**Three-pole fuse switch disconnector, size 00**

**Who and why**
- Switchboard builders need a hand-operated switch that sits on the busbars, protects one three-phase cable and breaks its load by drawing three fuses out of their contacts.
- Electricians must be able to change fuses away from live metal.
- Middle-priced product, 60,000 a year.

**Must fit**
- Three undrilled flat busbars: 60 mm apart, 20 or 30 mm wide, 5 or 10 mm thick.
- NH00 fuses to IEC 60269-2: 78.5 mm overall, blades 6 x 15 mm, body up to 54 x 30 x 48 mm, up to 12 W each.
- M8 cable lugs up to 24 mm wide, for cables up to 95 mm². Load cables leave below; feed cables to the bars arrive above.
- Front panels of the board rest on the switch 70 mm in front of the bar faces, or, above it, at 32 mm.

**Ratings**
- 160 A, 690 V AC, 50 Hz, 8 kV impulse, pollution degree 3.
- 100 kA fault current with fuses fitted.
- Own loss at most 16 W, without fuses.
- IP20 shut, IP10 open.

**Size and mass**
- At most 120 mm wide, 220 mm high and, when shut, 125 mm in front of the bars.
- At most 1.05 kg, so that one hand can hang it.

**Use**
- One hand opens all poles together, with under 200 N.
- The fuses leave the board together, without tools; a spent fuse is released without being touched.
- With the switch shut, a 4 mm probe can test both ends of each fuse.
- A seal wire can show that nobody has opened it.

**The maker**
- A plastics moulder and metal stamper that buys standard fasteners.
- At most three slides in a mould; no welding or soldering.

## Design

**Where the fuses lie**

The width limit settles the layout. If each fuse lay along its own bar, no conductor would have to cross another phase. But 78.5 mm of fuse and a 24 mm lug at each end make 126.5 mm, and I have 120. So the fuses stand upright, side by side, at a pitch of 33 mm, and the switch is 106 mm wide. The price is three different copper straps, since each pole must reach a bar at another height.

**One hand on three fuses**

I want each fuse to need about 100 N to leave its jaws. A carrier pulled straight out would take 300 N, too much for one hand. A cover hinged at the bottom gives leverage. Its pivots lie 70 mm below the middle of the fuses and the handle 156 mm above the pivots. The grips on the blades are about 106 and 36 mm above the pivots, so the handle needs 3 x 50 x (106 + 36) / 156 = 137 N, before friction.

Swinging has a cost. The upper rear edge of the largest fuse body stands 97 mm above the pivot and 30 mm behind it, so it swings out to √(97² + 30²) − 70 = 31.5 mm above the fuse's middle. A plain fuse base has its jaws 56.5 mm apart, which would put the upper one in the way. I set them 62.5 mm apart and 1.75 mm high. They grip 6.25 mm of the upper blade's length and 9.75 mm of the lower.

The cover must come off, but never into the user's hand during a pull. Each hinge arm is a hook round a 9 mm pivot, with its lip 3.75 mm from the pivot's axis. The round, at 4.5 mm, cannot pass the lip; a flat at 3.6 mm can, and only near 67 degrees. The cover opens to a stop at 90 degrees. To remove it, the user tilts it back, lifts it 6.5 mm and draws it out with the fuses.

In the cover, the fuses' grip lugs slide into slotted seats. A sprung rocker drops behind the upper lug; pressing its button frees the fuse. A clear window over each bay slides down 6 mm, which brings its probe hole past a shutter to the lower blade and uncovers a 4.4 mm hole in the rocker before the upper one.

**Gripping undrilled bars**

An M5 screw at 2 Nm gives about 2 / (0.2 x 0.005) = 2,000 N. If that force ran through the plastic base, creep would slacken the contact. Instead a steel hook reaches behind the bar, and the screw in its front arm presses the copper strap onto the bar. The loop is all metal.

The hook is 15.9 x 5 mm flat steel. Its back stands 14 mm from the screw, so it carries 2,000 x 14 / 66 = 424 MPa in bending and 25 MPa in tension, and somewhat more inside the bends. That calls for hardened 42CrMo4, with a yield near 930 MPa. The hook's opening runs from 4.5 to 11.5 mm, which covers both bar thicknesses. It is 23 mm high and passes the 30 mm gap between wide bars. A 9 mm steel pad under each screw tip keeps it from digging into the copper.

The outer two screws stand between the poles, where a key reaches them through shafts of the base that pass the fitted shields. The middle one is reached through a hole in a bay's floor.

**Copper and heat**

The straps are 16 x 3 mm copper, 48 mm², or 3.3 A/mm² at 160 A. The longest, about 143 mm, has 52 µΩ and loses 1.3 W. Most of the 16 W is thus left for the joints, so all copper is plated and the terminal and jaw screws have conical spring washers.

Copper alone makes a poor spring, so each silvered jaw has a steel spring round it. I estimate 95 N on each blade face; with friction at 0.25, a fuse needs 4 x 95 x 0.25 = 95 N to leave. At the terminals the M8 nut bears directly on the copper pad, and its plastic pocket only stops it turning. The upper pads are screwed to the straps, so a feed cable there reaches the bars without passing a fuse.

**Keeping phases and arcs apart**

The straps run in a tray behind the base, with a 2 mm floor between them and the bars they cross. The nearest open approach between phases is about 9 mm, from the top hook on a 5 mm bar to the middle pole's jaw screw. Where live metal comes closer, as at the top clamp screw and the middle terminal's nut, solid plastic stands between.

The upper blades move about three times as fast as the lower and leave first, so the arc is drawn there. Each upper jaw has three notched steel plates in front of it, in a chute that turns the gas back into its own pole.

**Making it**

At 60,000 a year every plastic body earns a mould. Base and tray are glass-filled PBT, which takes up little water and keeps its size and insulation. Cover, shields and buttons are glass-filled PA6, which is tougher in snap legs and hooks. Walls are mostly about 2 mm, with draft. The base needs a slide for each ribbed side and one for its hanger slot; the cover needs one for each cheek and one for the handle. Both reach the limit of three. Windows are clear polycarbonate; the marker and labels are die-cut from sheet and film.

Straps, pads and jaws come from progressive dies, which keeps the bends simple. Jaw springs and arc plates are flat blanks. The hooks are bent from flat wire, drilled, tapped and then hardened; thrust pads are cold headed and button springs coiled from stainless wire. Screws, nuts and washers are bought, including the clinch nuts in the jaws.

**Putting it together**

Terminal nuts drop into the base, and the pads are screwed over them. The jaws, with their nuts and springs, follow. From behind come the lower jaw screws, then the straps with their thrust pads, two of them already carrying hooks and clamp screws, and the upper jaw screws. The top hook and its screw slide into a T-slot from above, so the base hangs on that screw's head and passes the handle's pull to metal. The tray closes the back with four screws.

Then come the terminal bolts, the upper shield with its nine plates, the lower shield and the marker. The cover gets its springs, buttons, windows and labels, and is hung last.

**Check against the brief**

- Size: met. 106 mm wide, 194.5 mm high over the panel tabs, 111 mm from the bars to the front of the handle.
- Mass: missed. I estimate 1.15 kg, a tenth above the 1.05 kg asked. Copper and clamp steel are the price of the all-metal joints. Thinner copper would run hotter, so the buyer must answer before release: may the switch weigh 1.15 kg if its cover, which lifts off, is hung after the rest, and the rest proves to weigh no more than 1.05 kg?
- Bars: met, for both widths and thicknesses.
- Fuses: to be tested. The largest body swings past the upper guard wall with only about 0.2 mm to spare, the jaws miss the 56.5 mm gauge of a plain base, and the upper grip is short. Its heating must be tested with three 12 W fuses, which make 50 W with the switch's own loss. Before release the tolerances of hinge, seats and wall must be added up, and the wall moved, together with the jaws close behind it, if they use up the 0.2 mm; the buyer must also say whether jaws off the gauge are allowed.
- Lugs: met for width, with 24.4 mm at the narrowest place, between a key shaft and a pivot's inner wall. Length is open: the jaw begins 11 mm from the bolt's axis, and a half-round palm 24 mm wide reaches 12 mm. Jaw and bolt must move apart, unless the buyer confirms that all his lugs end within 11 mm. The shields cover barrels only to about 31 mm from the hole above and 35 mm below; longer ones need a sleeve.
- Panels: met, with ledges at 70 mm at both ends and tabs at 32 mm on top.
- 160 A, 690 V in pollution degree 3, 8 kV, 100 kA and load breaking: to be tested. The hand alone sets the opening speed. The creepage distances aren't worked out yet; they must be measured along the surfaces between phases.
- Loss under 16 W: to be tested; I expect 14 W.
- IP20 and IP10: to be tested. With the cover off, the blade slots are 7.4 mm wide, 9.8 mm at their lead-in. The upper terminals stay live.
- Handle under 200 N: about 130 N at 95 N a fuse, before friction; to be tested. Fuses that stick at 250 N each would need 340 N or more. Before release, tests must show that no fuse, even after long heating, needs more than 200 x 156 / (1.5 x 142) = 146 N, less what friction in the hinge and the two catches that hold the cover shut take; otherwise the jaws and their springs must be reworked, though a lighter grip may warm the contacts.
- Removing fuses: met, without tools and without touching a spent one.
- Probe: met for a 4 mm probe, but the blades lie 38 mm behind the front, so it must be a long one.
- Seal: met with a 2.8 mm eye. It suits a wire, not a padlock.
- Maker's limits: met. No mould has more than three slides, and nothing is welded or soldered. Cold heading, coiling, hardening and plating are neither moulding nor stamping, so that work must be ordered out.
- Price: not costed; pieces, moulds and assembly must be priced before release.

design.py (build123d, millimetres) builds the pieces and their assembly, and ends with product, the parts list, where each made piece names the folder of its shop programs. Its other words: bodies: what moves as one, the first standing still; joins: how the copies of a body hold; joints: a tree, each at 0 in the pose drawn; holds_by: the pair that keeps a setting, or hand, or load; stops: copies that meet at the end of a range; couples: gears, screws, belts and cables; followers: pushed along until they touch; springs: their two ends; order: each copy with the way it comes from, and how far; show: about six seconds of the product at work; stands: false if it is held, hung or bolted down; mounted: what a wall, door or bench holds; part_of: the larger machine; limbs: a latch, tab or flap that bends as part of its piece; yearly: how many are made in a year; spec: the ratings, loads, sizes and flows of such a product; turn: leaves its place by turning; tools: tool points with their payload. Part 1 of 2:

FILE: design.py
"""NH00 three-pole fuse switch disconnector, 160 A 690 V, for 60 mm busbars; shut, without fuses.

The pieces are drawn lying on their backs: X across the poles, Y along them from the middle of
the fuses, Z off the face of the busbars. UPRIGHT hangs them on the bars.
"""
from math import cos, radians, sin, tan

from build123d import *


DRAFT, WALL = 0.5, 2
HALF_W, HALF_L = 53, 95
PITCH = 33
POLES = (-PITCH, 0, PITCH)
DIVIDER_X = PITCH / 2

# NH00 fuse link and base, IEC 60269-2
CLIPS_APART, JAW_GAP = 62.5, 4.9  # 6 further apart than on a plain base, for the link's swing and two guard walls
CONTACT_Y = 1.75  # the contacts' middle lies this far above the link's, whose upper rear edge swings out to 31.5
BLADE_Z, BLADE_H = 49, 15  # the grip lugs end 8 behind the windows' face
LUG_Y, LUG_SLOT = (49 + 1.5) / 2 + 0.2, 6.6  # over the grip lugs at their widest; slot for their necks
SEAT_Z = BLADE_Z + 35 - 0.2  # the lugs' heads bear here
SEAT_BACK = SEAT_Z - 1.5
LUG_X, LUG_ENTRIES = 10.4, [(27.5, 32.5), (-19.5, -12.5)]  # both heads, 20 wide, pass their seats 5 to 8 above their places

# 60 mm busbar system: bars 20 or 30 wide and 5 or 10 thick, located by their upper edges
BAR_PITCH, BAR_EDGE, FACE_END = 60, 6.5, 10  # a contact face runs from BAR_EDGE above its screw to FACE_END below
CLAMPS = [(-DIVIDER_X, BAR_PITCH), (-20.5, 0), (DIVIDER_X, -BAR_PITCH)]
HOOK_W, HOOK_T, HOOK_R, HOOK_TIP = 25.4 * 5 / 8, 5, 5, -6.5  # stock flat
HOOK_OPEN, HOOK_SET, HOOK_SHUT = 11.5, 10, 4.5  # room for the bar
HOOK_TOP = BAR_EDGE + HOOK_R + HOOK_T
CLAMP_SCREW_D, CLAMP_SCREW_L, CLAMP_LEAD = 5, 16, 0.8  # 2 Nm press a strap on its bar with 2 kN
THRUST_D, THRUST_T, THRUST_HOLE, THRUST_SHANK, THRUST_L = 9, 1.5, 4, 4.08, 2.5
SHAFT_D, SHAFT_BORE = 8.8, 6.1  # for an insulated 3 mm key

# Base and busbar tray
BASE_Y, BASE_BACK, BASE_FRONT, BASE_INSIDE = 80, 24, 70, 51.2
FLOOR_Z, FLOOR_END, BAY_FLOOR_Z = 28, 92.9, BLADE_Z - 16
BAY_Y, GUARD_T = 29.7, 1.5  # from the contacts' middle to a guard wall
DIVIDER_T, DIVIDER_TOP, DIVIDER_END = 2.6, 90, 89.6
GROOVE_Z, GROOVE_PITCH, GROOVE_W, GROOVE_DEPTH = 49, 4.2, 2, 0.6
PIVOT_Y, PIVOT_Z, PIVOT_D = 70, 64, 9
PIVOT_FLAT, PIVOT_END = 3.6, 46.5  # from a pivot's axis to its flat; its end in the inner wall
TAIL_L, TAIL_DROP, HEEL_R, HEEL_END, RIB_DROP = 22, 21, 27.5, -94, 16  # the hinge arm's tail and heel, and their rib, from the pivot
CATCH_Y, SIDE_HOLE = 25, 5.5
SNAP_Y, SNAP_Z, SNAP_HOLE = 43, 54, 3.2
UPPER_SNAP, LOWER_SNAP = (SNAP_Y, FLOOR_Z + 1.8), (30.8, GROOVE_Z + 1.5 * GROOVE_PITCH)  # the shields' barbs: in a hole, in a vent
TRAY_X, TRAY_BACK, TRAY_FRONT = 45, 0.3, FLOOR_Z - WALL
TRAY_FLOOR = TRAY_BACK + WALL
TRAY_SCREWS = [(x, y) for x in (DIVIDER_X, -DIVIDER_X) for y in (23.5, -22)]
TRAY_SEAT = TRAY_FRONT - 4
PILOT = 2.8  # for 3.5 tapping screws

# Current path
COPPER_T, COPPER_R, STRAP_W = 3, 3, 16
PAD_W, PAD_FROM, PAD_TO, CORNER = 22, 34.5, 72, 2
JAW_Y, FIXING_Y, TERMINAL_Y = 42, 51.8, 62  # from the contacts' middle
M5_HOLE, FIXING_HOLE, M8_HOLE, CLINCH_HOLE = 5.5, 4, 8.4, 6.4
FIXING_D, FIXING_HEAD, FIXING_CONE, FIXING_PILOT = 2.9, 5.5, 6.3, 2.4  # pad screw, ISO 7050 ST2.9
SINK_D, SINK_HOLE = FIXING_CONE + 0.2, 3.2  # its head lies below the faces of jaw and cable lug
PAD_HOLES = [(JAW_Y, M5_HOLE), (FIXING_Y, SINK_HOLE), (TERMINAL_Y, M8_HOLE)]
PAD_TOP = FLOOR_Z + COPPER_T
THRUST_Z = COPPER_T + THRUST_T
HEAD_Z, HEAD_ROOM = THRUST_Z + CLAMP_SCREW_L, 10.2  # for a clamp screw's head
SLEEVE_END, SLEEVE_TOP = THRUST_Z + HOOK_OPEN - HOOK_SHUT + HOOK_T, HEAD_Z + 3
JAW_T, JAW_R, JAW_W, JAW_FOOT, STEM_Y = 1.5, 2, 16, 11.5, -7
JAW_HEAD_Y, JAW_HEAD = CLIPS_APART / 2 - JAW_Y, 3.8  # the head overhangs the stem and begins under the waist
SPRING_T, SPRING_R, SPRING_Z = 1.5, 11.5, 17.5
SPRING_SET = 0.18  # each end is this much closer when free; the blade spreads it 0.45 more
NIB_Y, NIB_Z, NIB_HOLE = STEM_Y - 1, 26, 2.5

# Centre lines of the bent pieces: (x, z) for the jaw, (y, z) for the others
JAW_X = (JAW_GAP + JAW_T) / 2
JAW_LEG = [(JAW_FOOT, JAW_T / 2), (JAW_X + 0.2, 22), (JAW_X, 30), (JAW_X + 2, 33.5)]  # the faces lean in, to lie flat on the middle of the blade
JAW_LINE = [(-x, z) for x, z in reversed(JAW_LEG)] + JAW_LEG
FEED_Y = CONTACT_Y + JAW_Y
STRAP_END, DROP_Y = FEED_Y + 6, 27.5
HIGH, LOW = FLOOR_Z - COPPER_T / 2, COPPER_T / 2
STRAP_LINES = [
    [(STRAP_END, HIGH), (DROP_Y, HIGH), (DROP_Y, LOW), (BAR_PITCH + BAR_EDGE, LOW)],
    [(STRAP_END, HIGH), (20, HIGH), (20, LOW), (-FACE_END, LOW)],
    [(STRAP_END, HIGH), (DROP_Y, HIGH), (DROP_Y, LOW + TRAY_FLOOR), (-38, LOW + TRAY_FLOOR), (-44, LOW), (-BAR_PITCH - FACE_END, LOW)],
]
REACH = [abs(x - pole) + HOOK_W / 2 for (x, _), pole in zip(CLAMPS, POLES)]  # each strap reaches sideways under its hook
STRAP_WINGS = [
    [(STRAP_W / 2, 33), (REACH[0], BAR_PITCH - FACE_END), (REACH[0], BAR_PITCH + BAR_EDGE)],
    [(-STRAP_W / 2, BAR_EDGE), (-REACH[1], BAR_EDGE), (-REACH[1], -FACE_END)],
    [(-STRAP_W / 2, BAR_EDGE - BAR_PITCH), (-REACH[2], BAR_EDGE - BAR_PITCH), (-REACH[2], -BAR_PITCH - FACE_END)],
]
HOOK_FRONT, HOOK_REAR = THRUST_Z + HOOK_OPEN - HOOK_SET + HOOK_T / 2, -HOOK_SET - HOOK_T / 2
HOOK_LINE = [(HOOK_TIP, HOOK_FRONT), (HOOK_TOP - HOOK_T / 2, HOOK_FRONT), (HOOK_TOP - HOOK_T / 2, HOOK_REAR), (HOOK_TIP, HOOK_REAR)]

# Shields
SHIELD_T, PANEL_Z = 1.8, 32  # a front panel rests 32 or 70 off the bars
SHIELD_BACK, SHIELD_X, SHIELD_PARTING = BASE_FRONT - SHIELD_T, 47.3, PANEL_Z - 1
APRON_Z = BASE_FRONT + 0.8
UPPER_EDGE, LOWER_EDGE = BAY_Y + 0.3 + CONTACT_Y, BAY_Y + 0.3 - CONTACT_Y  # flush with the guard walls
ENTRY_W, BLADE_SLOT, SLOT_LEAD, SLOT_END = 22, 7.4, 1.2, 43
MARKER_AT, MARKER_L, MARKER_W, MARKER_T, MARKER_Z = (-29, -78), 35, 13.4, 0.5, 69.4
LIP_Z, FILM_R = MARKER_Z + MARKER_T + 0.1, 0.5
MARKER_LIPS = [(MARKER_AT[0] - 10, MARKER_AT[0] + 10, *(MARKER_AT[1] + s * (MARKER_W / 2 + v) for v in (-0.5, 0.2))) for s in (-1, 1)]
CHUTE_X, CHUTE_TO, CHUTE_TOP, VENT_FROM, VENT_TO = 8.7, 47.5, 80.5, 53, 58
PLATE_W, PLATE_L, PLATE_T, PLATE_NOTCH, PLATE_YOKE = 20, 15, 1, 8, 4
PLATE_LEVELS = (71.4, 74, 76.6)
PLATE_BARB = [(PLATE_W / 2, -12.5), (PLATE_W / 2 + 0.4, -12.5), (PLATE_W / 2, -9.5)]
SEAL_X, SEAL_Y, SEAL_Z, SEAL_HOLE = 43.5, 47.7, 105.3, 2.8
LOCK_FACE = [(48.8, SHIELD_BACK), (50.7, FLOOR_Z + 0.2)]  # (x, z) of the outside of the upper shield's legs
LOCK_WIDTHS, LOCK_T, LOCK_D, LOCK_TIP = (4.3, 3.5), 2.5, SNAP_HOLE - 0.3, 51.8

# Cover
COVER_X, CHEEK_X, COVER_BACK, FRONT = 52, 49.9, 73, 102
FOOT_Y, KNEE_Y, BROW_Y, HOLLOW_Y, TONGUE_Y, LEAN = -57, 30, 54, 64.5, 88.5, 9
ARM_X, ARM_T = 47.7, 2.9  # hinge arms and their slots are widened to bear the pull of three fuses
HINGE_LIP = PIVOT_FLAT + 0.15  # from the pivot's axis to the hook's lip, which curls over the pivot so that the fuses' pull can't wedge it between pivot and rib
ROOT_TO, ARM_BACK = HEEL_R - PIVOT_Y, PIVOT_Z - HEEL_R - 1
OPENING, LIFT_OFF, LIFT, DRAW = 90, 67, 6.5, 6  # to come off, the cover is tilted back from its stop, lifted and drawn out
GRIP_Y, GRIP_R, GRIP_PITCH, GRIP_BAYS = 86, 6.2, 3.5, 21
GRIP_Z = FRONT + (GRIP_Y - KNEE_Y) * tan(radians(LEAN)) - GRIP_R / cos(radians(LEAN))
GRIP_X = GRIP_PITCH * GRIP_BAYS / 2
PORTS, PORT_D = [(52, 82.5), (-28.5, 82.5)], 10
BAY_X, BAY_WALL_X, BAY_FROM, BAY_TO = 28.3 / 2, 15.4, -50.7, 33
RIB_X, CROSS_Y, CROSS_T = 14.5, 20.5, 1.3  # ribs end inside the bay's walls; the upper cross wall
RAIL_Z = FRONT - WALL
DETENT_Y, DETENT_W, DETENT_T, DETENT_TIP, DETENT_Z = 16, 3.4, 2.6, -7.7, 93

# Windows and latches
PANE_X, PANE_BACK, PANE_RECESS, SLIDE = 13.7, RAIL_Z + 0.2, 0.4, 6
LEGS_Y, LEG_W, LEG_CATCH = (10, -36), 4, 90.5
PROBE_Y, GUIDE_AT, BOSS_AT, BOSS_Z = -28.5, (7.7, -33.5), (-7.2, -44), 92
SHUTTER_AT, SHUTTER_D, SHUTTER_Z = (0, PROBE_Y - 1.2), 8, RAIL_Z - 1.6
LABEL_W, LABEL_T = 10, 0.2
LATCH_Y, LATCH_Z, LATCH_X, TRUNNION_D, TIP_D, LATCH_TURN = 31.5, 96, 10.5, 2.4, 1.6, 30
LEDGE_REACH = 0.9  # of a bearing's ledge past the latch's axis
NOSE_Y, NOSE_Z, NECK_Z, NECK_T = 25.9, 92.3, LATCH_Z - 0.2, 1.8
BUTTON_Y, BUTTON_R, BUTTON_SEAT = 37.8, 5, 101.5
ARCH_Y, ARCH_R, ARCH_FLANK = 37.5, 7, 16
COIL_D, COIL_WIRE = 4.5, 0.5

# Conical spring washers, DIN 6796, drawn pressed flat: bore, outside, thickness
M8_WASHER, M5_WASHER = (8.4, 18, 2), (5.3, 11, 1.2)

UPRIGHT = Location((0, 0, HALF_L), (90, 0, 0))
CUT = Mode.SUBTRACT


def level(z):
    return Plane.XY.offset(z)


def side(x):
    return Plane.YZ.offset(x)


def across(y):
    """Sketches of (x, z); they extrude toward -Y."""
    return Plane.XZ.offset(-y)


def front_z(y):
    """The cover's front, which leans forward above the windows."""
    return FRONT + (y - KNEE_Y) * tan(radians(LEAN))


def wall_x(z):
    """The inside of the base's side wall."""
    return BASE_INSIDE + (z - BASE_FRONT) * tan(radians(DRAFT))


def on_front(x, y):
    return Plane(Location((x, y, front_z(y)), (LEAN, 0, 0)))


def span(u0, u1, v0, v1, mode=Mode.ADD):
    with Locations(((u0 + u1) / 2, (v0 + v1) / 2)):
        Rectangle(abs(u1 - u0), abs(v1 - v0), mode=mode)


def block(x0, x1, y0, y1, z0, z1, taper=DRAFT, mode=Mode.ADD):
    """A rib or pocket that has these sizes at z0 and narrows toward z1."""
    with BuildSketch(level(z0)) as root:
        span(x0, x1, y0, y1)
    return extrude(root.sketch, z1 - z0, taper=taper, mode=mode)


def pegs(places, d, z0, z1, taper=DRAFT, mode=Mode.ADD):
    """Round bosses or holes of diameter d at z0 that narrow toward z1."""
    with BuildSketch(level(z0)) as root:
        with Locations(*places):
            Circle(d / 2)
    return extrude(root.sketch, z1 - z0, taper=taper, mode=mode)


def bent(plane, line, thickness, radius, width):
    """A strip bent along a centre line, half its width to each side of the plane."""
    with BuildSketch(plane) as section:
        with BuildLine():
            FilletPolyline(*line, radius=radius + thickness / 2)
        trace(line_width=thickness)
    return extrude(section.sketch, width / 2, both=True)


def bay_hollow():
    """The room behind the raised floor"""
    with BuildPart() as room:
        block(-51.3, 51.3, CONTACT_Y - BAY_Y, CONTACT_Y + BAY_Y, BASE_BACK, BAY_FLOOR_Z - WALL)
    return room.part


def blade_slots(bottom, top):
    """A slot for each blade, with a lead-in at the top"""
    half = [(BLADE_SLOT / 2 - (top - bottom) * tan(radians(DRAFT)), bottom), (BLADE_SLOT / 2, top - SLOT_LEAD), (BLADE_SLOT / 2 + SLOT_LEAD, top)]
    with BuildPart() as slots:
        with BuildSketch(across(SLOT_END)), GridLocations(PITCH, 0, 3, 1):
            Polygon(*half, *[(-x, z) for x, z in reversed(half)])
        extrude(amount=SLOT_END)
    return slots.part


def pivot_window():
    """The opening through which a pivot's rear is moulded"""
    with BuildPart() as room:
        block(PIVOT_END, 51.6, PIVOT_Y - PIVOT_D / 2 - 0.4, PIVOT_Y + PIVOT_D / 2 + 0.4, BASE_BACK, PIVOT_Z)
    return room.part


def hanger_slot():
    """The T-slot, open at the top, by which the base hangs on the head of the uppermost clamp screw"""
    x, y = CLAMPS[0]
    with BuildPart() as room:
        for width, z0, z1 in ((HEAD_ROOM, HEAD_Z - 0.15, SLEEVE_TOP), (CLAMP_SCREW_D + 0.6, SLEEVE_END - 1, HEAD_Z)):
            with BuildSketch(across(y - width / 2)):
                span(x - width / 2, x + width / 2, z0, z1)
            extrude(amount=-50, taper=-DRAFT)
        with BuildSketch(across(y - HEAD_ROOM / 2)):
            for s in (-1, 1):
                span(x + s * 2.9, x + s * HEAD_ROOM / 2, HEAD_Z, TRAY_FRONT - 1)
        extrude(amount=-50, taper=-DRAFT)
    return room.part


def contact_seats():
    """At one end: the wall that guards the jaws, ribs that keep pads and jaws in line, nut cups and screw bosses"""
    with BuildPart() as seats:
        block(-SHIELD_X, SHIELD_X, BAY_Y, BAY_Y + GUARD_T, BAY_FLOOR_Z, SHIELD_BACK)
        add(blade_slots(BLADE_Z - 1.5, SHIELD_BACK), mode=CUT)
        for x in POLES:
            for s in (-1, 1):
                block(x + s * (PAD_W / 2 + 0.15), x + s * (PAD_W / 2 + 2.6), BAY_Y + 1, JAW_Y + STEM_Y + JAW_W, FLOOR_Z, PAD_TOP + 5)
            with BuildSketch(level(TRAY_FRONT)), Locations((x, TERMINAL_Y)):
                RegularPolygon(8.5, 6, major_radius=False)
            extrude(amount=-6.7, taper=DRAFT)
            pegs([(x, TERMINAL_Y)], 12.4, 20, 10.6)
            pegs([(x, FIXING_Y)], 7, TRAY_FRONT, 15.5)
    return seats.part


def contact_pockets():
    """At one end: pockets for the terminal nuts and bolts, pilot holes, and windows for the straps and jaw screws"""
    with BuildPart() as room:
        for x in POLES:
            with BuildSketch(level(FLOOR_Z)), Locations((x, TERMINAL_Y)):
                RegularPolygon(6.7, 6, major_radius=False)
            extrude(amount=-7, taper=DRAFT)
            pegs([(x, TERMINAL_Y)], 9, FLOOR_Z, 12.3)
            pegs([(x, FIXING_Y)], FIXING_PILOT, FLOOR_Z, 17, 0)
            block(x - STRAP_W / 2 - 0.3, x + STRAP_W / 2 + 0.3, BAY_Y - 1, STRAP_END - CONTACT_Y + 0.2, TRAY_FRONT, FLOOR_Z + 0.2, 0)
    return room.part


def make_base():
    """Nearly alike at both ends: the load terminals lie below; above lie those of the feed version, which supply the busbars."""
    seats, pockets = contact_seats(), contact_pockets()
    with BuildPart() as base:
        with BuildSketch(side(0)):
            Polygon((0, BASE_BACK), (BASE_Y, BASE_BACK), (BASE_Y - 0.5, BASE_FRONT), (0, BASE_FRONT))
        extrude(amount=HALF_W)
        with BuildSketch(across(HALF_L)):
            Polygon((0, BASE_BACK), (wall_x(BASE_BACK), BASE_BACK), (BASE_INSIDE, BASE_FRONT), (0, BASE_FRONT))
        extrude(amount=HALF_L, mode=CUT)
        # The floor and the wall between the poles run on into the shields
        block(0, BASE_INSIDE, 0, FLOOR_END, TRAY_FRONT, FLOOR_Z, 0)
        block(DIVIDER_X - DIVIDER_T / 2, DIVIDER_X + DIVIDER_T / 2, -BAY_Y, DIVIDER_END, FLOOR_Z, DIVIDER_TOP)
        with BuildSketch(side(DIVIDER_X)):
            Polygon((38, DIVIDER_TOP + 1), (50, SHIELD_BACK), (HALF_L, SHIELD_BACK), (HALF_L, DIVIDER_TOP + 1))
        extrude(amount=DIVIDER_T, both=True, mode=CUT)
        # Rib: the hinge arm's heel rides on its top, and the tail stops against its face
        block(ARM_X - 2, 51.5, PIVOT_Y - TAIL_DROP - 4, PIVOT_Y - TAIL_DROP + 0.1, FLOOR_Z, PIVOT_Z - RIB_DROP)
        with BuildSketch(side(ARM_X + ARM_T + 0.4)), Locations((PIVOT_Y, PIVOT_Z)):
            Circle(HEEL_R + 0.1)
            span(-HEEL_R, 0.1 - TAIL_DROP, -TAIL_L, -RIB_DROP, Mode.INTERSECT)
        extrude(amount=-6, mode=CUT)
        # Pivot between the side and an inner wall, over a window in the floor; its flat lets the hook off at one angle
        block(SHIELD_X - WALL, SHIELD_X, PIVOT_Y - TAIL_DROP - 1, BASE_Y, FLOOR_Z, SHIELD_BACK)
        add(pivot_window(), mode=CUT)
        with BuildSketch(side(PIVOT_END)), Locations((PIVOT_Y, PIVOT_Z)):
            Circle(PIVOT_D / 2)
            span(-PIVOT_D, PIVOT_D, SHIELD_BACK - PIVOT_Z, PIVOT_D, CUT)
            with PolarLocations(PIVOT_FLAT + 1, 1, 180 - LIFT_OFF):
                Rectangle(2, PIVOT_D, mode=CUT)
        extrude(amount=HALF_W - PIVOT_END)
        # Side: grooves, vents, holes for the catches, notches in the back and the end
        grooves = GridLocations(0, GROOVE_PITCH, 1, 6).local_locations
        with BuildSketch(side(HALF_W)):
            with Locations((0, GROOVE_Z)), Locations(grooves):
                Rectangle(2 * HALF_L, GROOVE_W)
            with Locations((0, SNAP_Z), (SNAP_Y, SNAP_Z)):
                Circle(3.2, mode=CUT)
        extrude(amount=-GROOVE_DEPTH, mode=CUT)
        with BuildSketch(side(HALF_W)):
            for y, length in ((0, 29), (23, 12)):
                with Locations((y, GROOVE_Z)), Locations(grooves):
                    Rectangle(length, GROOVE_W)
            span(CATCH_Y, LOWER_SNAP[0] + 1.2, LOWER_SNAP[1] - GROOVE_W / 2, LOWER_SNAP[1] + GROOVE_W / 2)
            span(CATCH_Y - 3.5, CATCH_Y + 3.5, BASE_BACK, 35)
            with Locations((0, SNAP_Z)):
                Circle(3.2, mode=CUT)
            with Locations([(y, z) for y in (0, SNAP_Y) for z in (PIVOT_Z, SNAP_Z, UPPER_SNAP[1])]):
                Circle(SNAP_HOLE / 2)
            with Locations((CATCH_Y, PIVOT_Z), (PIVOT_Y, PIVOT_Z)):
                Circle(SIDE_HOLE / 2)
            with Locations([(BASE_Y, z) for z in (30.5, 57.4, 66)]):
                Rectangle(3.6, 3.2)
        extrude(amount=ARM_X - HALF_W, mode=CUT)
        for plane in (Plane.YZ, Plane.ZX):
            split(bisect_by=plane)
            mirror(about=plane)
        # Raised floor behind the fuses, seats of the contacts, bosses for the tray
        block(-BASE_INSIDE, BASE_INSIDE, CONTACT_Y - BAY_Y - WALL, CONTACT_Y + BAY_Y + WALL, FLOOR_Z, BAY_FLOOR_Z)
        add(bay_hollow(), mode=CUT)
        with Locations((0, CONTACT_Y)), PolarLocations(0, 2):
            add(seats)
            add(pockets, mode=CUT)
        pegs(TRAY_SCREWS, 7.5, BAY_FLOOR_Z - WALL, TRAY_SEAT)
        pegs(TRAY_SCREWS, PILOT, TRAY_SEAT, BAY_FLOOR_Z - WALL, 0, CUT)
        # A hanger that takes the handle's pull, and two sleeves: they keep the clamp screws captive and stop the hooks
        x, y = CLAMPS[0]
        block(x - 7.2, x + 7.2, y - 7.2, y + 5.5, TRAY_FRONT, SLEEVE_END)
        add(hanger_slot(), mode=CUT)
        pegs(CLAMPS[1:2], HEAD_ROOM + 2.6, BAY_FLOOR_Z - WALL, SLEEVE_END)
        pegs(CLAMPS[2:], HEAD_ROOM + 4, TRAY_FRONT, SLEEVE_END)
        pegs(CLAMPS[1:], HEAD_ROOM, SLEEVE_END, SLEEVE_TOP, mode=CUT)
        # Shafts lead the key through the shields to the outer clamp screws
        pegs(CLAMPS[::2], SHAFT_D, FLOOR_Z, BASE_FRONT)
        pegs(CLAMPS[::2], SHAFT_BORE, BASE_FRONT, SLEEVE_TOP - 1, mode=CUT)
        pegs(CLAMPS[1:2], 4.2, BAY_FLOOR_Z, SLEEVE_END, mode=CUT)
    return base.part


def make_tray():
    """Insulates each strap from the bars of the other phases"""
    with BuildPart() as tray:
        block(-TRAY_X, TRAY_X, -BASE_Y, BASE_Y, TRAY_FRONT, TRAY_BACK)
        block(WALL - TRAY_X, TRAY_X - WALL, WALL - BASE_Y, BASE_Y - WALL, TRAY_FRONT, TRAY_FLOOR, mode=CUT)
        for x, y0, y1 in ((DIVIDER_X, -38, 48), (-DIVIDER_X, 24, 38), (-DIVIDER_X, -48, -24)):
            block(x - 0.8, x + 0.8, y0, y1, TRAY_FLOOR, TRAY_FRONT)
        block(1 - TRAY_X, -DIVIDER_X, 21, 22.6, TRAY_FLOOR, TRAY_FRONT)
        pegs(TRAY_SCREWS, 11.4, TRAY_FLOOR, TRAY_FRONT)
        pegs(TRAY_SCREWS, 8, TRAY_BACK, TRAY_SEAT - WALL, mode=CUT)
        pegs(TRAY_SCREWS, 7.8, TRAY_FRONT, TRAY_SEAT, mode=CUT)
        pegs(TRAY_SCREWS, FIXING_HOLE, TRAY_BACK, TRAY_FRONT, 0, CUT)
        # Windows for the straps' contact faces and the hooks
        with BuildSketch():
            for x, line, wing, (hook_x, hook_y) in zip(POLES, STRAP_LINES, STRAP_WINGS, CLAMPS):
                span(x - STRAP_W / 2, x + STRAP_W / 2, line[-3][0], line[-1][0])
                span(hook_x - HOOK_W / 2, hook_x + HOOK_W / 2, hook_y, hook_y + HOOK_TOP)
                with Locations((x, 0)):
                    Polygon((0, wing[0][1]), *wing, (0, wing[-1][1]))
            offset(amount=0.3, kind=Kind.INTERSECTION)
        extrude(amount=TRAY_FLOOR, mode=CUT)
        # Ramps that lead the bars over the square ends of two straps
        for k in (1, 2):
            end = CLAMPS[k][1] - FACE_END - 0.3
            with BuildSketch(side(POLES[k] - REACH[k])):
                Polygon((end - 5, TRAY_BACK), (end - 1, 0), (end, 0), (end, TRAY_BACK))
            extrude(amount=REACH[k] + STRAP_W / 2)
        # Noses that rest on the bars' upper edges, and a creepage rib between the first two phases
        for s, y in ((1, BAR_PITCH), (1, 0), (-1, 0), (-1, -BAR_PITCH)):
            block(s * PITCH, s * (TRAY_X - WALL), y + BAR_EDGE, y + BAR_EDGE + WALL, TRAY_BACK, -4)
        block(WALL - TRAY_X, -21.5, HOOK_TOP + 1.5, HOOK_TOP + 3.1, TRAY_BACK, -4)
    return tray.part


def snap_leg():
    """Holds the lower shield: a screwdriver pushed in beside it from the front wedges it free, and its barb cams out before it shears"""
    y, z = LOWER_SNAP
    with BuildPart() as leg:
        with BuildSketch(across(y)):
            Polygon((SHIELD_X, BASE_FRONT), (SHIELD_X, SHIELD_BACK), (49.4, z - 1.5), (50.8, z - 1.5), (50.8, z + 1.1), (48.8, BASE_FRONT))
        extrude(amount=2.5, both=True)
        with BuildSketch(across(y)):
            Polygon((50.8, z - 1.4), (51.7, z + 0.2), (51.7, z + 0.55), (50.8, z + 1.1))
        extrude(amount=0.95, both=True)
    return leg.part


def lock_leg():
    """Holds the upper shield against a pull on the sealing eye: its barb has no ramp behind, and only a screwdriver beside the leg frees it"""
    y, z = UPPER_SNAP
    with BuildPart() as leg:
        with BuildSketch(side(LOCK_TIP)), Locations(UPPER_SNAP):
            Circle(LOCK_D / 2)
        extrude(amount=-LOCK_T)
        with BuildSketch(across(y)):
            Polygon((LOCK_TIP, z), (LOCK_TIP, z - 2), (LOCK_TIP - 1.4, z - 2))
        extrude(amount=LOCK_D, both=True, mode=CUT)
        for (x, height), width in zip(LOCK_FACE, LOCK_WIDTHS):
            with BuildSketch(level(height)):
                span(x - LOCK_T, x, y - width / 2, y + width / 2)
        loft(ruled=True)
        extrude(faces().sort_by(Axis.Z)[-1], SHIELD_T)
    return leg.part


def shield(edge, leg):
    """What both shields share: a plate over the jaws and a box over the cable lugs."""
    slots = blade_slots(SHIELD_BACK, BASE_FRONT)
    with BuildPart() as shell:
        for z in (BASE_FRONT, BASE_BACK):
            block(-HALF_W, HALF_W, BASE_Y, HALF_L, SHIELD_PARTING, z)
        fillet(edges().group_by(Axis.Z)[-1].sort_by(Axis.Y)[1:], 0.6)
        block(1.5 - HALF_W, HALF_W - 1.5, 0, HALF_L - SHIELD_T, BASE_BACK, SHIELD_BACK, mode=CUT)
        block(-SHIELD_X, SHIELD_X, edge, BASE_Y + 1, SHIELD_BACK, BASE_FRONT, 0)
        block(DIVIDER_X - 1.3, DIVIDER_X + 1.3, 0, 50.5, SHIELD_BACK, BASE_FRONT, 0, CUT)
        block(DIVIDER_X - 0.9, DIVIDER_X + 0.9, DIVIDER_END + 0.3, HALF_L - 1, SHIELD_BACK, FLOOR_Z)
        add(slots, mode=CUT)
        # Screwdriver notch
        block(DIVIDER_X - 4, DIVIDER_X + 4, HALF_L - 5.2, HALF_L - 1, SHIELD_BACK, 65)
        block(DIVIDER_X - 2.5, DIVIDER_X + 2.5, HALF_L - 3.7, HALF_L + 1, BASE_FRONT, 66.5, mode=CUT)
        # Thin break-outs for the cables, between slits that vent the box
        for x in POLES[1:]:
            block(x - ENTRY_W / 2, x + ENTRY_W / 2, BASE_Y, HALF_L - 1.1, BASE_BACK, 54, mode=CUT)
            for slit in (x - ENTRY_W / 2, x + ENTRY_W / 2):
                block(slit - 0.8, slit + 0.8, BASE_Y, HALF_L + 1, BASE_BACK, 54, mode=CUT)
        add(leg)
        split(bisect_by=Plane.YZ)
        mirror(about=Plane.YZ)
        pegs(CLAMPS[:1], SHAFT_D - 0.4, SHIELD_BACK, BASE_FRONT, 0, CUT)  # sits on the key's shaft
    return shell.part


def chute_room():
    """The inside of an arc chute, grooved for the plates, with a duct behind them"""
    with BuildPart() as room:
        with BuildSketch(across(UPPER_EDGE)):
            span(-CHUTE_X, CHUTE_X, BASE_FRONT - 0.2, CHUTE_TOP - 1.6)
        extrude(amount=UPPER_EDGE - VENT_TO, taper=DRAFT)
        with BuildSketch(across(UPPER_EDGE)), Locations([(0, z + PLATE_T / 2) for z in PLATE_LEVELS]):
            Rectangle(PLATE_W - 0.08, PLATE_T)
        extrude(amount=UPPER_EDGE - CHUTE_TO)
    return room.part


def chute_vents():
    """They turn each pole's arc gas to the rear, into its own channel, which it leaves by the slits in the top"""
    with BuildPart() as vents:
        for x in POLES:
            block(x - CHUTE_X + 0.5, x + CHUTE_X - 0.5, VENT_FROM, VENT_TO - 0.2, SHIELD_BACK, BASE_FRONT + 0.5, 0)
    return vents.part


def make_upper_shield():
    room, slots = chute_room(), blade_slots(PLATE_LEVELS[-1], CHUTE_TOP)
    with BuildPart() as upper:
        add(shield(UPPER_EDGE, lock_leg()))
        block(-50, 50, TONGUE_Y + 0.8, TONGUE_Y + 2.8, BASE_FRONT, BASE_FRONT + 2, 5)
        # Tabs that carry the front panel
        with BuildSketch(level(PANEL_Z)):
            for x, width in ((0, 20.2), (DIVIDER_X, 9.2), (PITCH, 20.2), (47.7, 5.6)):
                with Locations((x, HALF_L + 2)):
                    Trapezoid(width, 5, 80)
            fillet(vertices().group_by(Axis.Y)[-1], 1)
            mirror(about=Plane.YZ)
        extrude(amount=-1.5)
        # Sealing eye
        block(SEAL_X - 1.5, SEAL_X + 1.5, SEAL_Y - 3, SEAL_Y + 3, BASE_FRONT, SEAL_Z + 2.7)
        fillet(edges().group_by(Axis.Z)[-1].filter_by(Axis.X), 2)
        with BuildSketch(side(SEAL_X)), Locations((SEAL_Y, SEAL_Z)):
            Circle(SEAL_HOLE / 2)
        extrude(amount=2, both=True, mode=CUT)
        # Arc chutes, with windows for the plates' barbs
        for x in POLES:
            block(x - 11.8, x + 11.8, UPPER_EDGE, VENT_TO + 1.5, BASE_FRONT, CHUTE_TOP)
            for s in (-1, 1):
                block(x + s * 9.7, x + s * 13, CHUTE_TO + PLATE_BARB[0][1] - 0.35, CHUTE_TO + PLATE_BARB[2][1] + 0.2, CHUTE_TOP, PLATE_LEVELS[0] - 0.5, mode=CUT)
        with GridLocations(PITCH, 0, 3, 1):
            add(room, mode=CUT)
        add([slots, chute_vents()], mode=CUT)
    return upper.part


def make_lower_shield():
    with BuildPart() as lower:
        add(shield(LOWER_EDGE, snap_leg()), rotation=(0, 0, 180))
        # Raised apron, notched for the hinge arms
        with BuildSketch(level(SHIELD_BACK)):
            span(-52.5, 52.5, 3.8 - HALF_L, -BASE_Y - 0.4)
            span(-SHIELD_X, SHIELD_X, 3.8 - HALF_L, FOOT_Y + 3)
        extrude(amount=APRON_Z - SHIELD_BACK)
        chamfer(edges().group_by(Axis.Z)[-1], 0.4)
        for x, width, depth in ((10, 0.5, 0.3), (-19, 0.3, 0.15)):  # seams
            block(x, x + width, -HALF_L, 0, APRON_Z, APRON_Z - depth, 0, CUT)
        pegs(CLAMPS[2:], SHAFT_D - 0.4, SHIELD_BACK, APRON_Z, 0, CUT)
        # Pocket for the marker: two lips, each over a window, and a nail notch
        x, y = MARKER_AT
        block(x - MARKER_L / 2 - 0.3, x + MARKER_L / 2 + 0.3, y - MARKER_W / 2 - 0.2, y + MARKER_W / 2 + 0.2, APRON_Z, MARKER_Z, 0, CUT)
        block(x, x + MARKER_L / 2 + 1.6, y - 1, y + 1, APRON_Z, MARKER_Z, 0, CUT)
        for lip in MARKER_LIPS:
            block(*lip, SHIELD_BACK, APRON_Z, 0, CUT)
            block(*lip, LIP_Z, APRON_Z, 0)
    return lower.part


def make_marker():
    with BuildPart() as marker:
        with BuildSketch():
            RectangleRounded(MARKER_L, MARKER_W, FILM_R)
        extrude(amount=MARKER_T)
    return marker.part


def hood(inset=0):
    """Side view of the cover's hood: its outside."""
    foot, brow, hollow = (FOOT_Y + inset, COVER_BACK), (BROW_Y - inset / 2, front_z(BROW_Y - inset / 2) - inset), (HOLLOW_Y - inset, COVER_BACK)
    with BuildSketch() as view:
        with BuildLine():
            Polyline(hollow, foot, (FOOT_Y + 4 + inset, FRONT - inset), (KNEE_Y, FRONT - inset), brow)
            RadiusArc(brow, hollow, 60)
        make_face()
        fillet(vertices().sort_by(Axis.X)[1], 3 - inset)
        fillet(vertices().sort_by_distance(brow)[0], 4 - inset)
    return view.sketch


def arch(radius, z):
    """Outline of the opening round a release button."""
    apex = ARCH_Y + radius / sin(radians(ARCH_FLANK))
    half = (apex - BAY_TO + 0.5) * tan(radians(ARCH_FLANK))
    with BuildSketch(level(z)) as outline:
        Polygon((-half, BAY_TO - 0.5), (half, BAY_TO - 0.5), (0, apex))
        fillet(vertices().sort_by(Axis.Y)[-1], radius)
    return outline.sketch


def lug_entries():
    """Openings in both seats for the lugs' heads, each with a lead-in; the lower one parts the seat from its sloping guides"""
    with BuildPart() as room:
        with BuildSketch(side(0)):
            for y0, y1 in LUG_ENTRIES:
                Polygon((y0, SEAT_BACK), (y1, SEAT_BACK), (y1, SEAT_Z), (y0 - 1.2, SEAT_Z), (y0, SEAT_Z - 0.7))
        extrude(amount=LUG_X, both=True)
    return room.part


def bay_walls():
    """The walls round one fuse bay, and the two slotted seats for the NH00 grip lugs."""
    end = LUG_ENTRIES[0][0]
    with BuildPart() as walls:
        block(13.5, BAY_WALL_X, FOOT_Y, BAY_TO + 1.3, FRONT, SEAT_BACK)
        block(-1, 14, BAY_TO - 0.5, BAY_TO + 1.3, FRONT, SEAT_BACK)
        with BuildSketch(level(SEAT_BACK)):
            Polygon((0, -LUG_Y - 1.8), (14, -LUG_Y - 1.8), (14, -3), (LUG_X, -3), (LUG_SLOT / 2, -14), (LUG_SLOT / 2, -LUG_Y), (0, -LUG_Y))
            Polygon((0, CROSS_Y), (14, CROSS_Y), (14, end), (LUG_SLOT / 2, end), (LUG_SLOT / 2, CROSS_Y + CROSS_T), (0, CROSS_Y + CROSS_T))
            span(LUG_X, 14, 26, BAY_TO)
            for y, _ in LUG_ENTRIES:
                Polygon((LUG_SLOT / 2, y - 1), (LUG_SLOT / 2 + 1, y), (LUG_SLOT / 2, y), mode=CUT)
        extrude(amount=SEAT_Z - SEAT_BACK)
        mirror(about=Plane.YZ)
        add(lug_entries(), mode=CUT)
        extrude(arch(ARCH_R + 1.4, FRONT + 3), SEAT_BACK - FRONT - 3, taper=DRAFT)
        extrude(side(0) * hood(WALL / 2), PITCH, both=True, mode=Mode.INTERSECT)
    return walls.part


def bay_pocket():
    """The room behind a window and its button, down to the lug seats."""
    with BuildPart() as pocket:
        block(-BAY_X, BAY_X, BAY_FROM, BAY_TO, FRONT + 4, SEAT_Z)
        extrude(arch(ARCH_R, FRONT + 4), SEAT_Z - FRONT - 4, taper=DRAFT)
        block(-14.1, 14.1, FOOT_Y, BAY_FROM + 1, FRONT + 4, RAIL_Z, 0)
    return pocket.part


def bay_fittings():
    """What stands in a bay."""
    with BuildPart() as fittings:
        # Stepped guides beside the lower lug; the tallest backs the window
        block(LUG_X, 12, -LUG_Y - 1, -17.3, SEAT_Z, 92)
        for x0, x1, y0, y1, top in ((LUG_X, 12, -16.2, -8, 92), (11.6, RIB_X, -14, -3, RAIL_Z)):
            block(x0, x1, y0, y1, SEAT_Z, top)
            chamfer(edges().filter_by(Axis.X).sort_by_distance((x0 + 0.5, y1, top))[0], 2.5)
        # Bearing and rest of the latch: a springy finger keeps the trunnion's half-round tip under a square ledge
        block(LATCH_X + 0.2, 13, LATCH_Y - 3.15, BAY_TO + 0.5, SEAT_Z, LATCH_Z + 2.7)
        with BuildSketch(side(LATCH_X)), Locations((LATCH_Y, LATCH_Z)):
            Circle(TRUNNION_D / 2 + 0.1)
            span(-TRUNNION_D / 2 - 0.1, TRUNNION_D / 2 + 0.1, 0, 3)
        extrude(amount=3, mode=CUT)
        block(13, RIB_X, LATCH_Y - LEDGE_REACH, BAY_TO + 0.5, LATCH_Z + TIP_D / 2 + 0.1, LATCH_Z + 2.7)
        chamfer(edges().filter_by(Axis.X).sort_by_distance((BAY_X, LATCH_Y, RAIL_Z))[0], 1.2)
        block(LATCH_X + 0.2, RIB_X, NOSE_Y - 0.8, NOSE_Y + 0.8, SEAT_Z, NOSE_Z)
        with BuildSketch(level(SEAT_Z)):
            Polygon((7, BAY_TO), (9, BAY_TO), (7.1, 39.8), (5.7, 39.3))
        extrude(amount=FRONT - 0.5 - SEAT_Z, taper=DRAFT)
        mirror(about=Plane.YZ)
        # Cross walls: the window runs on them, and they stop the fuse's lugs
        block(-RIB_X, RIB_X, -LUG_Y - 1.8, -LUG_Y, SEAT_Z, RAIL_Z)
        block(-RIB_X, RIB_X, CROSS_Y, CROSS_Y + CROSS_T, SEAT_Z, RAIL_Z)
        pegs([SHUTTER_AT], SHUTTER_D, SHUTTER_Z, RAIL_Z)  # shuts the probe hole
        pegs([(0, BUTTON_Y)], 3.2, SEAT_Z, 97.8)  # guides the coil spring and stops the button
        # Spring arm that holds the window up or down
        block(DETENT_TIP, RIB_X, DETENT_Y, DETENT_Y + DETENT_W, DETENT_Z, DETENT_Z + DETENT_T, 0)
        block(DETENT_TIP, DETENT_TIP + 2, DETENT_Y, DETENT_Y + DETENT_W, DETENT_Z + DETENT_T, PANE_BACK + PANE_RECESS)
        chamfer(edges().filter_by(Axis.X).filter_by_position(Axis.Z, PANE_BACK, PANE_BACK + 0.5), 0.6)
        # Well behind the window's small hole, and boss
        x, y = GUIDE_AT
        block(x, RIB_X, y + 1, -LUG_Y - 1, SEAT_BACK, SEAT_Z, 0)
        for grow, z0, z1, mode in ((1.4, SEAT_BACK, RAIL_Z, Mode.ADD), (0, RAIL_Z, SEAT_BACK, CUT)):
            with BuildSketch(level(z0)):
                span(x - 3.5 - grow, x + 3 + grow, y - 9.5 - grow, y + 1.7 + grow)
                fillet(vertices().group_by(Axis.Y)[-1], 2 + grow)
            extrude(amount=z1 - z0, taper=DRAFT, mode=mode)
        x, y = BOSS_AT
        with BuildSketch(level(BOSS_Z)):
            span(x - 4.2, x + 4.2, BAY_FROM - 1.7, y + 4.5)
            fillet(vertices().group_by(Axis.Y)[-1], 4)
        extrude(amount=RAIL_Z - BOSS_Z, taper=DRAFT)
        pegs([BOSS_AT], 4.6, RAIL_Z, SEAT_Z, mode=CUT)
        block(x - 2.5, x + 2.5, BAY_FROM - 1, y - 3.7, BOSS_Z, RAIL_Z - WALL, mode=CUT)
    return fittings.part


def bearing_slots():
    """They free the springy fingers of a latch's bearings, whose ledges are moulded through them"""
    with BuildPart() as room:
        for x0, y1 in ((LATCH_X - 0.2, LATCH_Y - 0.2), (12.8, BAY_TO + 0.1)):
            block(x0, BAY_X + 0.1, LATCH_Y - 1.45, y1, SEAT_BACK, LATCH_Z + TIP_D / 2 + 0.1)
        mirror(about=Plane.YZ)
    return room.part


def grip():
    """The ribbed handle bar: a trough between rings, square toward its ends."""
    with BuildPart() as bar:
        with BuildSketch(side(0)):
            Circle(GRIP_R - 0.7)
            span(3.6, GRIP_R, -GRIP_R, GRIP_R, CUT)
        extrude(amount=GRIP_X, both=True)
        with BuildSketch(side(0)):
            Polygon((-3.6, -3.6), (3.5, -3.5), (3.5, 3.4), (0, 3.5), (-3.5, 3.4))
        extrude(amount=CHEEK_X, both=True)
        with BuildSketch(across(3.6)), GridLocations(GRIP_PITCH, 0, GRIP_BAYS, 1):
            Rectangle(GRIP_PITCH - 1.7, 5.6)
        extrude(amount=6.6, taper=DRAFT, mode=CUT)
        rings = [k * GRIP_PITCH - GRIP_X for k in range(GRIP_BAYS + 1)]
        end_rings = [s * (GRIP_X + k * 4.3) for s in (-1, 1) for k in (1, 2)]
        with BuildSketch(), Locations([(x, 0) for x in rings + end_rings]):
            Polygon((-0.85, 0), (0.85, 0), (0.7, GRIP_R - 0.3), (0.45, GRIP_R), (-0.45, GRIP_R), (-0.7, GRIP_R - 0.3))
        revolve(axis=Axis.X)
        for x in end_rings:  # flat behind
            block(x - 1, x + 1, -GRIP_R, GRIP_R, -3.6, -GRIP_R, 0, CUT)
            block(x - 0.9, x + 0.9, -GRIP_R - 0.1, -3, -3.6, 0)
    return bar.part


def keyhole():
    """Cores an end of the handle bar."""
    with BuildPart() as core:
        with BuildSketch(side(COVER_X)), Locations((GRIP_Y, GRIP_Z)):
            Circle(2.4)
        extrude(amount=-13.5, taper=DRAFT)
        with BuildSketch(side(COVER_X)):
            span(GRIP_Y - 5, GRIP_Y, GRIP_Z - 1.3, GRIP_Z + 1.3)
        extrude(amount=-13.5, taper=DRAFT)
    return core.part


def between_cheeks():
    """The room between the cheeks: it opens to the rear inside the hood, and to the front and top between the arms."""
    with BuildPart() as room:
        with BuildSketch(side(0)):
            add(hood(WALL / 2))
            span(0, BROW_Y, PIVOT_Z - 4, COVER_BACK)
        extrude(amount=COVER_X, both=True)
        block(-CHEEK_X - 0.1, CHEEK_X + 0.1, -HALF_L, HALF_L, PIVOT_Z - 4, 120, mode=Mode.INTERSECT)
        half = [(CHEEK_X - 0.2, -150), (CHEEK_X - 0.2, GRIP_Y - GRIP_R - 1), (CHEEK_X + 0.7, 150)]
        with BuildSketch(level(150)):
            Polygon(*half, *[(-x, y) for x, y in reversed(half)])
        extrude(amount=-150, taper=DRAFT)
    return room.part


def behind_grip():
    """The slot in the tongue through which the round of the handle is moulded"""
    with BuildPart() as room:
        block(-GRIP_X - 0.3, GRIP_X + 0.3, GRIP_Y - GRIP_R - 0.5, GRIP_Y + 0.2, COVER_BACK, GRIP_Z)
    return room.part


def hinge_arm():
    """A hook round the pivot. Its heel rides on a rib of the base and keeps its lip on the pivot; when open it hangs over the pivot,
    its tail against that rib. Only lifting the open cover unhooks it, no pull on the handle."""
    foot, back, r = PIVOT_Y + FOOT_Y, COVER_BACK - PIVOT_Z, PIVOT_D / 2 + 0.15
    heel = Vector(HEEL_R, 0).rotate(Axis.Z, HEEL_END)
    hook = [(foot + 1.9, back), (foot + 2.5, 21), (HINGE_LIP, r), (HINGE_LIP, 0), (-r, 0), (-r, 1.2), (-r - 1.2, 1.2)]
    tail = [(-TAIL_L, -6), (-TAIL_L, -TAIL_DROP), (3 - TAIL_L, -TAIL_DROP), (6 - TAIL_L, 1.8 - TAIL_DROP), (-6, 1.8 - TAIL_DROP)]
    with BuildPart() as arm:
        with BuildSketch(side(ARM_X).shift_origin((ARM_X, -PIVOT_Y, PIVOT_Z))):
            with BuildLine():
                Polyline((HEEL_R, 0), (HEEL_R, back), *hook, *tail, heel)
                RadiusArc(heel, (HEEL_R, 0), -HEEL_R)
            make_face()
            fillet(vertices().sort_by_distance(tail[-1])[0], 4)
            fillet(vertices().sort_by_distance(heel)[0], 2)
            Circle(r, mode=CUT)
        extrude(amount=ARM_T)
        with BuildSketch(across(0)):
            Polygon((ARM_X + 0.35, ARM_BACK), (COVER_X, ARM_BACK), (COVER_X, FRONT), (ARM_X + 0.3, FRONT), (ARM_X, COVER_BACK))
        extrude(amount=HALF_L, mode=Mode.INTERSECT)
        # Its root runs on inside the hood to the front wall
        root = block(ARM_X - 0.25, CHEEK_X + 0.4, FOOT_Y, ROOT_TO + 0.3, RAIL_Z + 0.5, COVER_BACK, mode=Mode.PRIVATE)
        add(root & extrude(side(0) * hood(WALL / 2), COVER_X, mode=Mode.PRIVATE))
    return arm.part

def make_cover():
    rim = [(GRIP_Y + GRIP_R * sin(radians(a)), GRIP_Z + GRIP_R * cos(radians(a))) for a in (-LEAN, 90, 150)]
    with BuildPart() as cover:
        # Cheek, rising into the handle's arm
        with BuildSketch(side(ARM_X)):
            with BuildLine():
                Polyline((HOLLOW_Y, COVER_BACK + 3), (HOLLOW_Y, COVER_BACK), (FOOT_Y, COVER_BACK), (FOOT_Y + 4, FRONT), (KNEE_Y, FRONT), rim[0])
                top = ThreePointArc(*rim)
                back = PolarLine(top @ 1, 17, direction=top % 1)
                TangentArc(back @ 1, (HOLLOW_Y, COVER_BACK + 3), tangent=back % 1)
            make_face()
            fillet(vertices().sort_by(Axis.X)[1], 3)
        extrude(amount=COVER_X - ARM_X)
        # Catch that snaps into the base's side; it is widened to bear a knock
        with BuildSketch(side(CHEEK_X - 1)), Locations((CATCH_Y, COVER_BACK - 5)):
            RectangleRounded(10, 14, 1.5)
        extrude(amount=2.1)
        with BuildSketch(side(CHEEK_X + 1.1)), Locations((CATCH_Y, PIVOT_Z)):
            Circle(SIDE_HOLE / 2 - 0.05)
        extrude(amount=0.6, taper=50)
        add(between_cheeks(), mode=CUT)
        block(CHEEK_X - 0.5, CHEEK_X + 0.6, CATCH_Y - 5, CATCH_Y + 5, RAIL_Z, PIVOT_Z - 1)  # backs the catch
        # Hood, finger hollow and the tongue behind the handle
        with BuildSketch(side(0)):
            add(hood())
            Polygon((HOLLOW_Y - 1, COVER_BACK), (TONGUE_Y, COVER_BACK), (TONGUE_Y, COVER_BACK + 1.7), (HOLLOW_Y - 1, COVER_BACK + WALL))
            fillet(vertices().sort_by_distance((HOLLOW_Y, COVER_BACK + WALL))[0], 4)
            add(hood(WALL), mode=CUT)
        extrude(amount=COVER_X - 0.8)
        fillet(edges().filter_by(Axis.Z).sort_by_distance((COVER_X, TONGUE_Y, COVER_BACK))[0], 3)
        block(ARM_X, COVER_X - 0.8, HOLLOW_Y, TONGUE_Y - 3, COVER_BACK, COVER_BACK + 2.6, 0)
        block(DIVIDER_X - 0.7, DIVIDER_X + 0.7, 68, 78, COVER_BACK, BASE_FRONT)  # stop on the upper shield
        # Bevel beside the windows, running out toward the arm
        with BuildSketch(across(KNEE_Y), mode=Mode.PRIVATE) as bevel:
            Polygon((COVER_X - 2.6, FRONT + 1), (COVER_X + 0.7, FRONT - 4.5), (COVER_X + 0.7, FRONT + 1))
        extrude(bevel.sketch, HALF_L, dir=(0, -1, 0), mode=CUT)
        extrude(bevel.sketch, 60, dir=(0.036, 1, tan(radians(LEAN))), mode=CUT)
        # Grooves and round knock-outs
        with BuildSketch(side(COVER_X)):
            for k in range(5):
                SlotCenterPoint((-10 - k / 3, 95.5 - k * GROOVE_PITCH), (KNEE_Y - 0.5, 95.5 - k * GROOVE_PITCH), GROOVE_W + 0.2)
            with Locations(PORTS[1]):
                Circle(PORT_D / 2 + 2.2, mode=CUT)
            with Locations(PORTS[0]):
                Circle(PORT_D / 2 + 2)
        extrude(amount=-GROOVE_DEPTH, mode=CUT)
        with BuildSketch(side(COVER_X)), Locations(PORTS):
            Circle(PORT_D / 2)
        extrude(amount=-1.3, mode=CUT)
        add(hinge_arm())
        block(PITCH + 14.5, CHEEK_X, BAY_FROM - 1, BAY_TO + 1, RAIL_Z + 1, RAIL_Z - 2, 0)
        mirror(about=Plane.YZ)
        add(behind_grip(), mode=CUT)
        with Locations((0, GRIP_Y, GRIP_Z)):
            add(grip())
        add(keyhole(), mode=CUT)
        mirror(keyhole(), Plane.YZ, mode=CUT)
        # Fuse bays; the windows' barbs run in notches of their walls
        walls, pocket, fittings, slots = bay_walls(), bay_pocket(), bay_fittings(), bearing_slots()
        with GridLocations(PITCH, 0, 3, 1):
            add(walls)
            add(pocket, mode=CUT)
            add(fittings)
            add(slots, mode=CUT)
        for x in POLES:  # the walls behind the spring arm and the shutter are drafted to the rear
            block(x, x + 14.25, DETENT_Y - 0.2, DETENT_Y + DETENT_W + 0.2, SEAT_BACK, DETENT_Z, mode=CUT)
            block(x - 3.3, x + 3.3, PROBE_Y, -LUG_Y - 1.55, SEAT_BACK, SHUTTER_Z, mode=CUT)
        with BuildSketch(level(SEAT_BACK)), Locations([(x + s * RIB_X, y + (LEG_W - SLIDE) / 2) for x in POLES for s in (-1, 1) for y in LEGS_Y]):
            Rectangle(2.6, LEG_W + SLIDE)
        extrude(amount=LEG_CATCH - SEAT_BACK, taper=DRAFT, mode=CUT)
        # Finger dishes, name recess, and the slot for the sealing eye
        with BuildSketch(*[on_front(x, ARCH_Y) for x in POLES]):
            Circle(ARCH_R + 2)
        extrude(amount=-0.6, taper=75, mode=CUT)
        with BuildSketch(on_front(0, 48)):
            Rectangle(17, 3.6)
        extrude(amount=-0.9, taper=12, mode=CUT)
        with Locations(on_front(SEAL_X, SEAL_Y).offset(7.5)):
            Sphere(8.5, rotation=(90, 0, 0), mode=CUT)
        with BuildSketch(level(FRONT)), Locations((SEAL_X, SEAL_Y + 0.3)):
            SlotOverall(8.4, 3.4, rotation=90)
        extrude(amount=5, mode=CUT)
    return cover.part


def make_window():
    with BuildPart() as window:
        for y in LEGS_Y:
            with BuildSketch(across(y + LEG_W)):
                Polygon((12.4, PANE_BACK), (12.7, LEG_CATCH - 2.2), (13.8, LEG_CATCH - 2.2), (14.6, LEG_CATCH - 0.7), (14.6, LEG_CATCH - 0.1), (13.8, LEG_CATCH - 0.1), (PANE_X, PANE_BACK))
            extrude(amount=LEG_W)
        mirror(about=Plane.YZ)
        block(-PANE_X, PANE_X, BAY_FROM, BAY_TO - 0.2, PANE_BACK, FRONT, 0)
        draft(faces().filter_by(Axis.Y).filter_by_position(Axis.Z, 0, RAIL_Z), level(PANE_BACK), -DRAFT)
        block(-PANE_X, PANE_X, BAY_TO - LABEL_W - 0.4, BAY_TO, FRONT - LABEL_T, FRONT, 0, CUT)
        # Viewing field and a second recess: the cover's spring arm drops into one or the other
        with BuildSketch(level(PANE_BACK)):
            span(-11.2, 11.2, -47.5, DETENT_Y + DETENT_W)
            span(-11.2, 0, DETENT_Y + SLIDE - 0.1, DETENT_Y + DETENT_W + SLIDE + 0.2)
            fillet(vertices(), 1.5)
        extrude(amount=PANE_RECESS, taper=45, mode=CUT)
        # Finger ring, bar, cross, clip and pips
        with BuildSketch(level(FRONT)):
            span(-10, 10, -22.7, -21.7)
            with Locations((8.4, -26.6)):
                Rectangle(5.2, 1.2)
                Rectangle(1.2, 4.8)
            span(-9.4, -4.8, -42, -38)
            span(-8.4, -5.8, -41, -38, CUT)
            with Locations((BOSS_AT[0], -44.7), (0, -48.8)):
                Circle(1.3)
        extrude(amount=0.6)
        pegs([(0, PROBE_Y)], 10.8, FRONT, FRONT + 1.2)
        fillet(edges().sort_by(Axis.Z)[-1], 0.7)
        pegs([(0, PROBE_Y)], 7.4, PANE_BACK, FRONT + 2, 0, CUT)
        pegs([GUIDE_AT], 6, PANE_BACK, FRONT, 0, CUT)
        with BuildSketch(level(FRONT)), Locations((GUIDE_AT[0], -41.7)):  # arrow: the way it slides
            Polygon((0, 0), (2.2, 2.2), (1.1, 2.2), (1.1, 4.4), (-1.1, 4.4), (-1.1, 2.2), (-2.2, 2.2))
        extrude(amount=-0.3, mode=CUT)
    return window.part


def make_label():
    with BuildPart() as label:
        with BuildSketch():
            RectangleRounded(2 * PANE_X, LABEL_W, FILM_R)
        extrude(amount=LABEL_T)
    return label.part
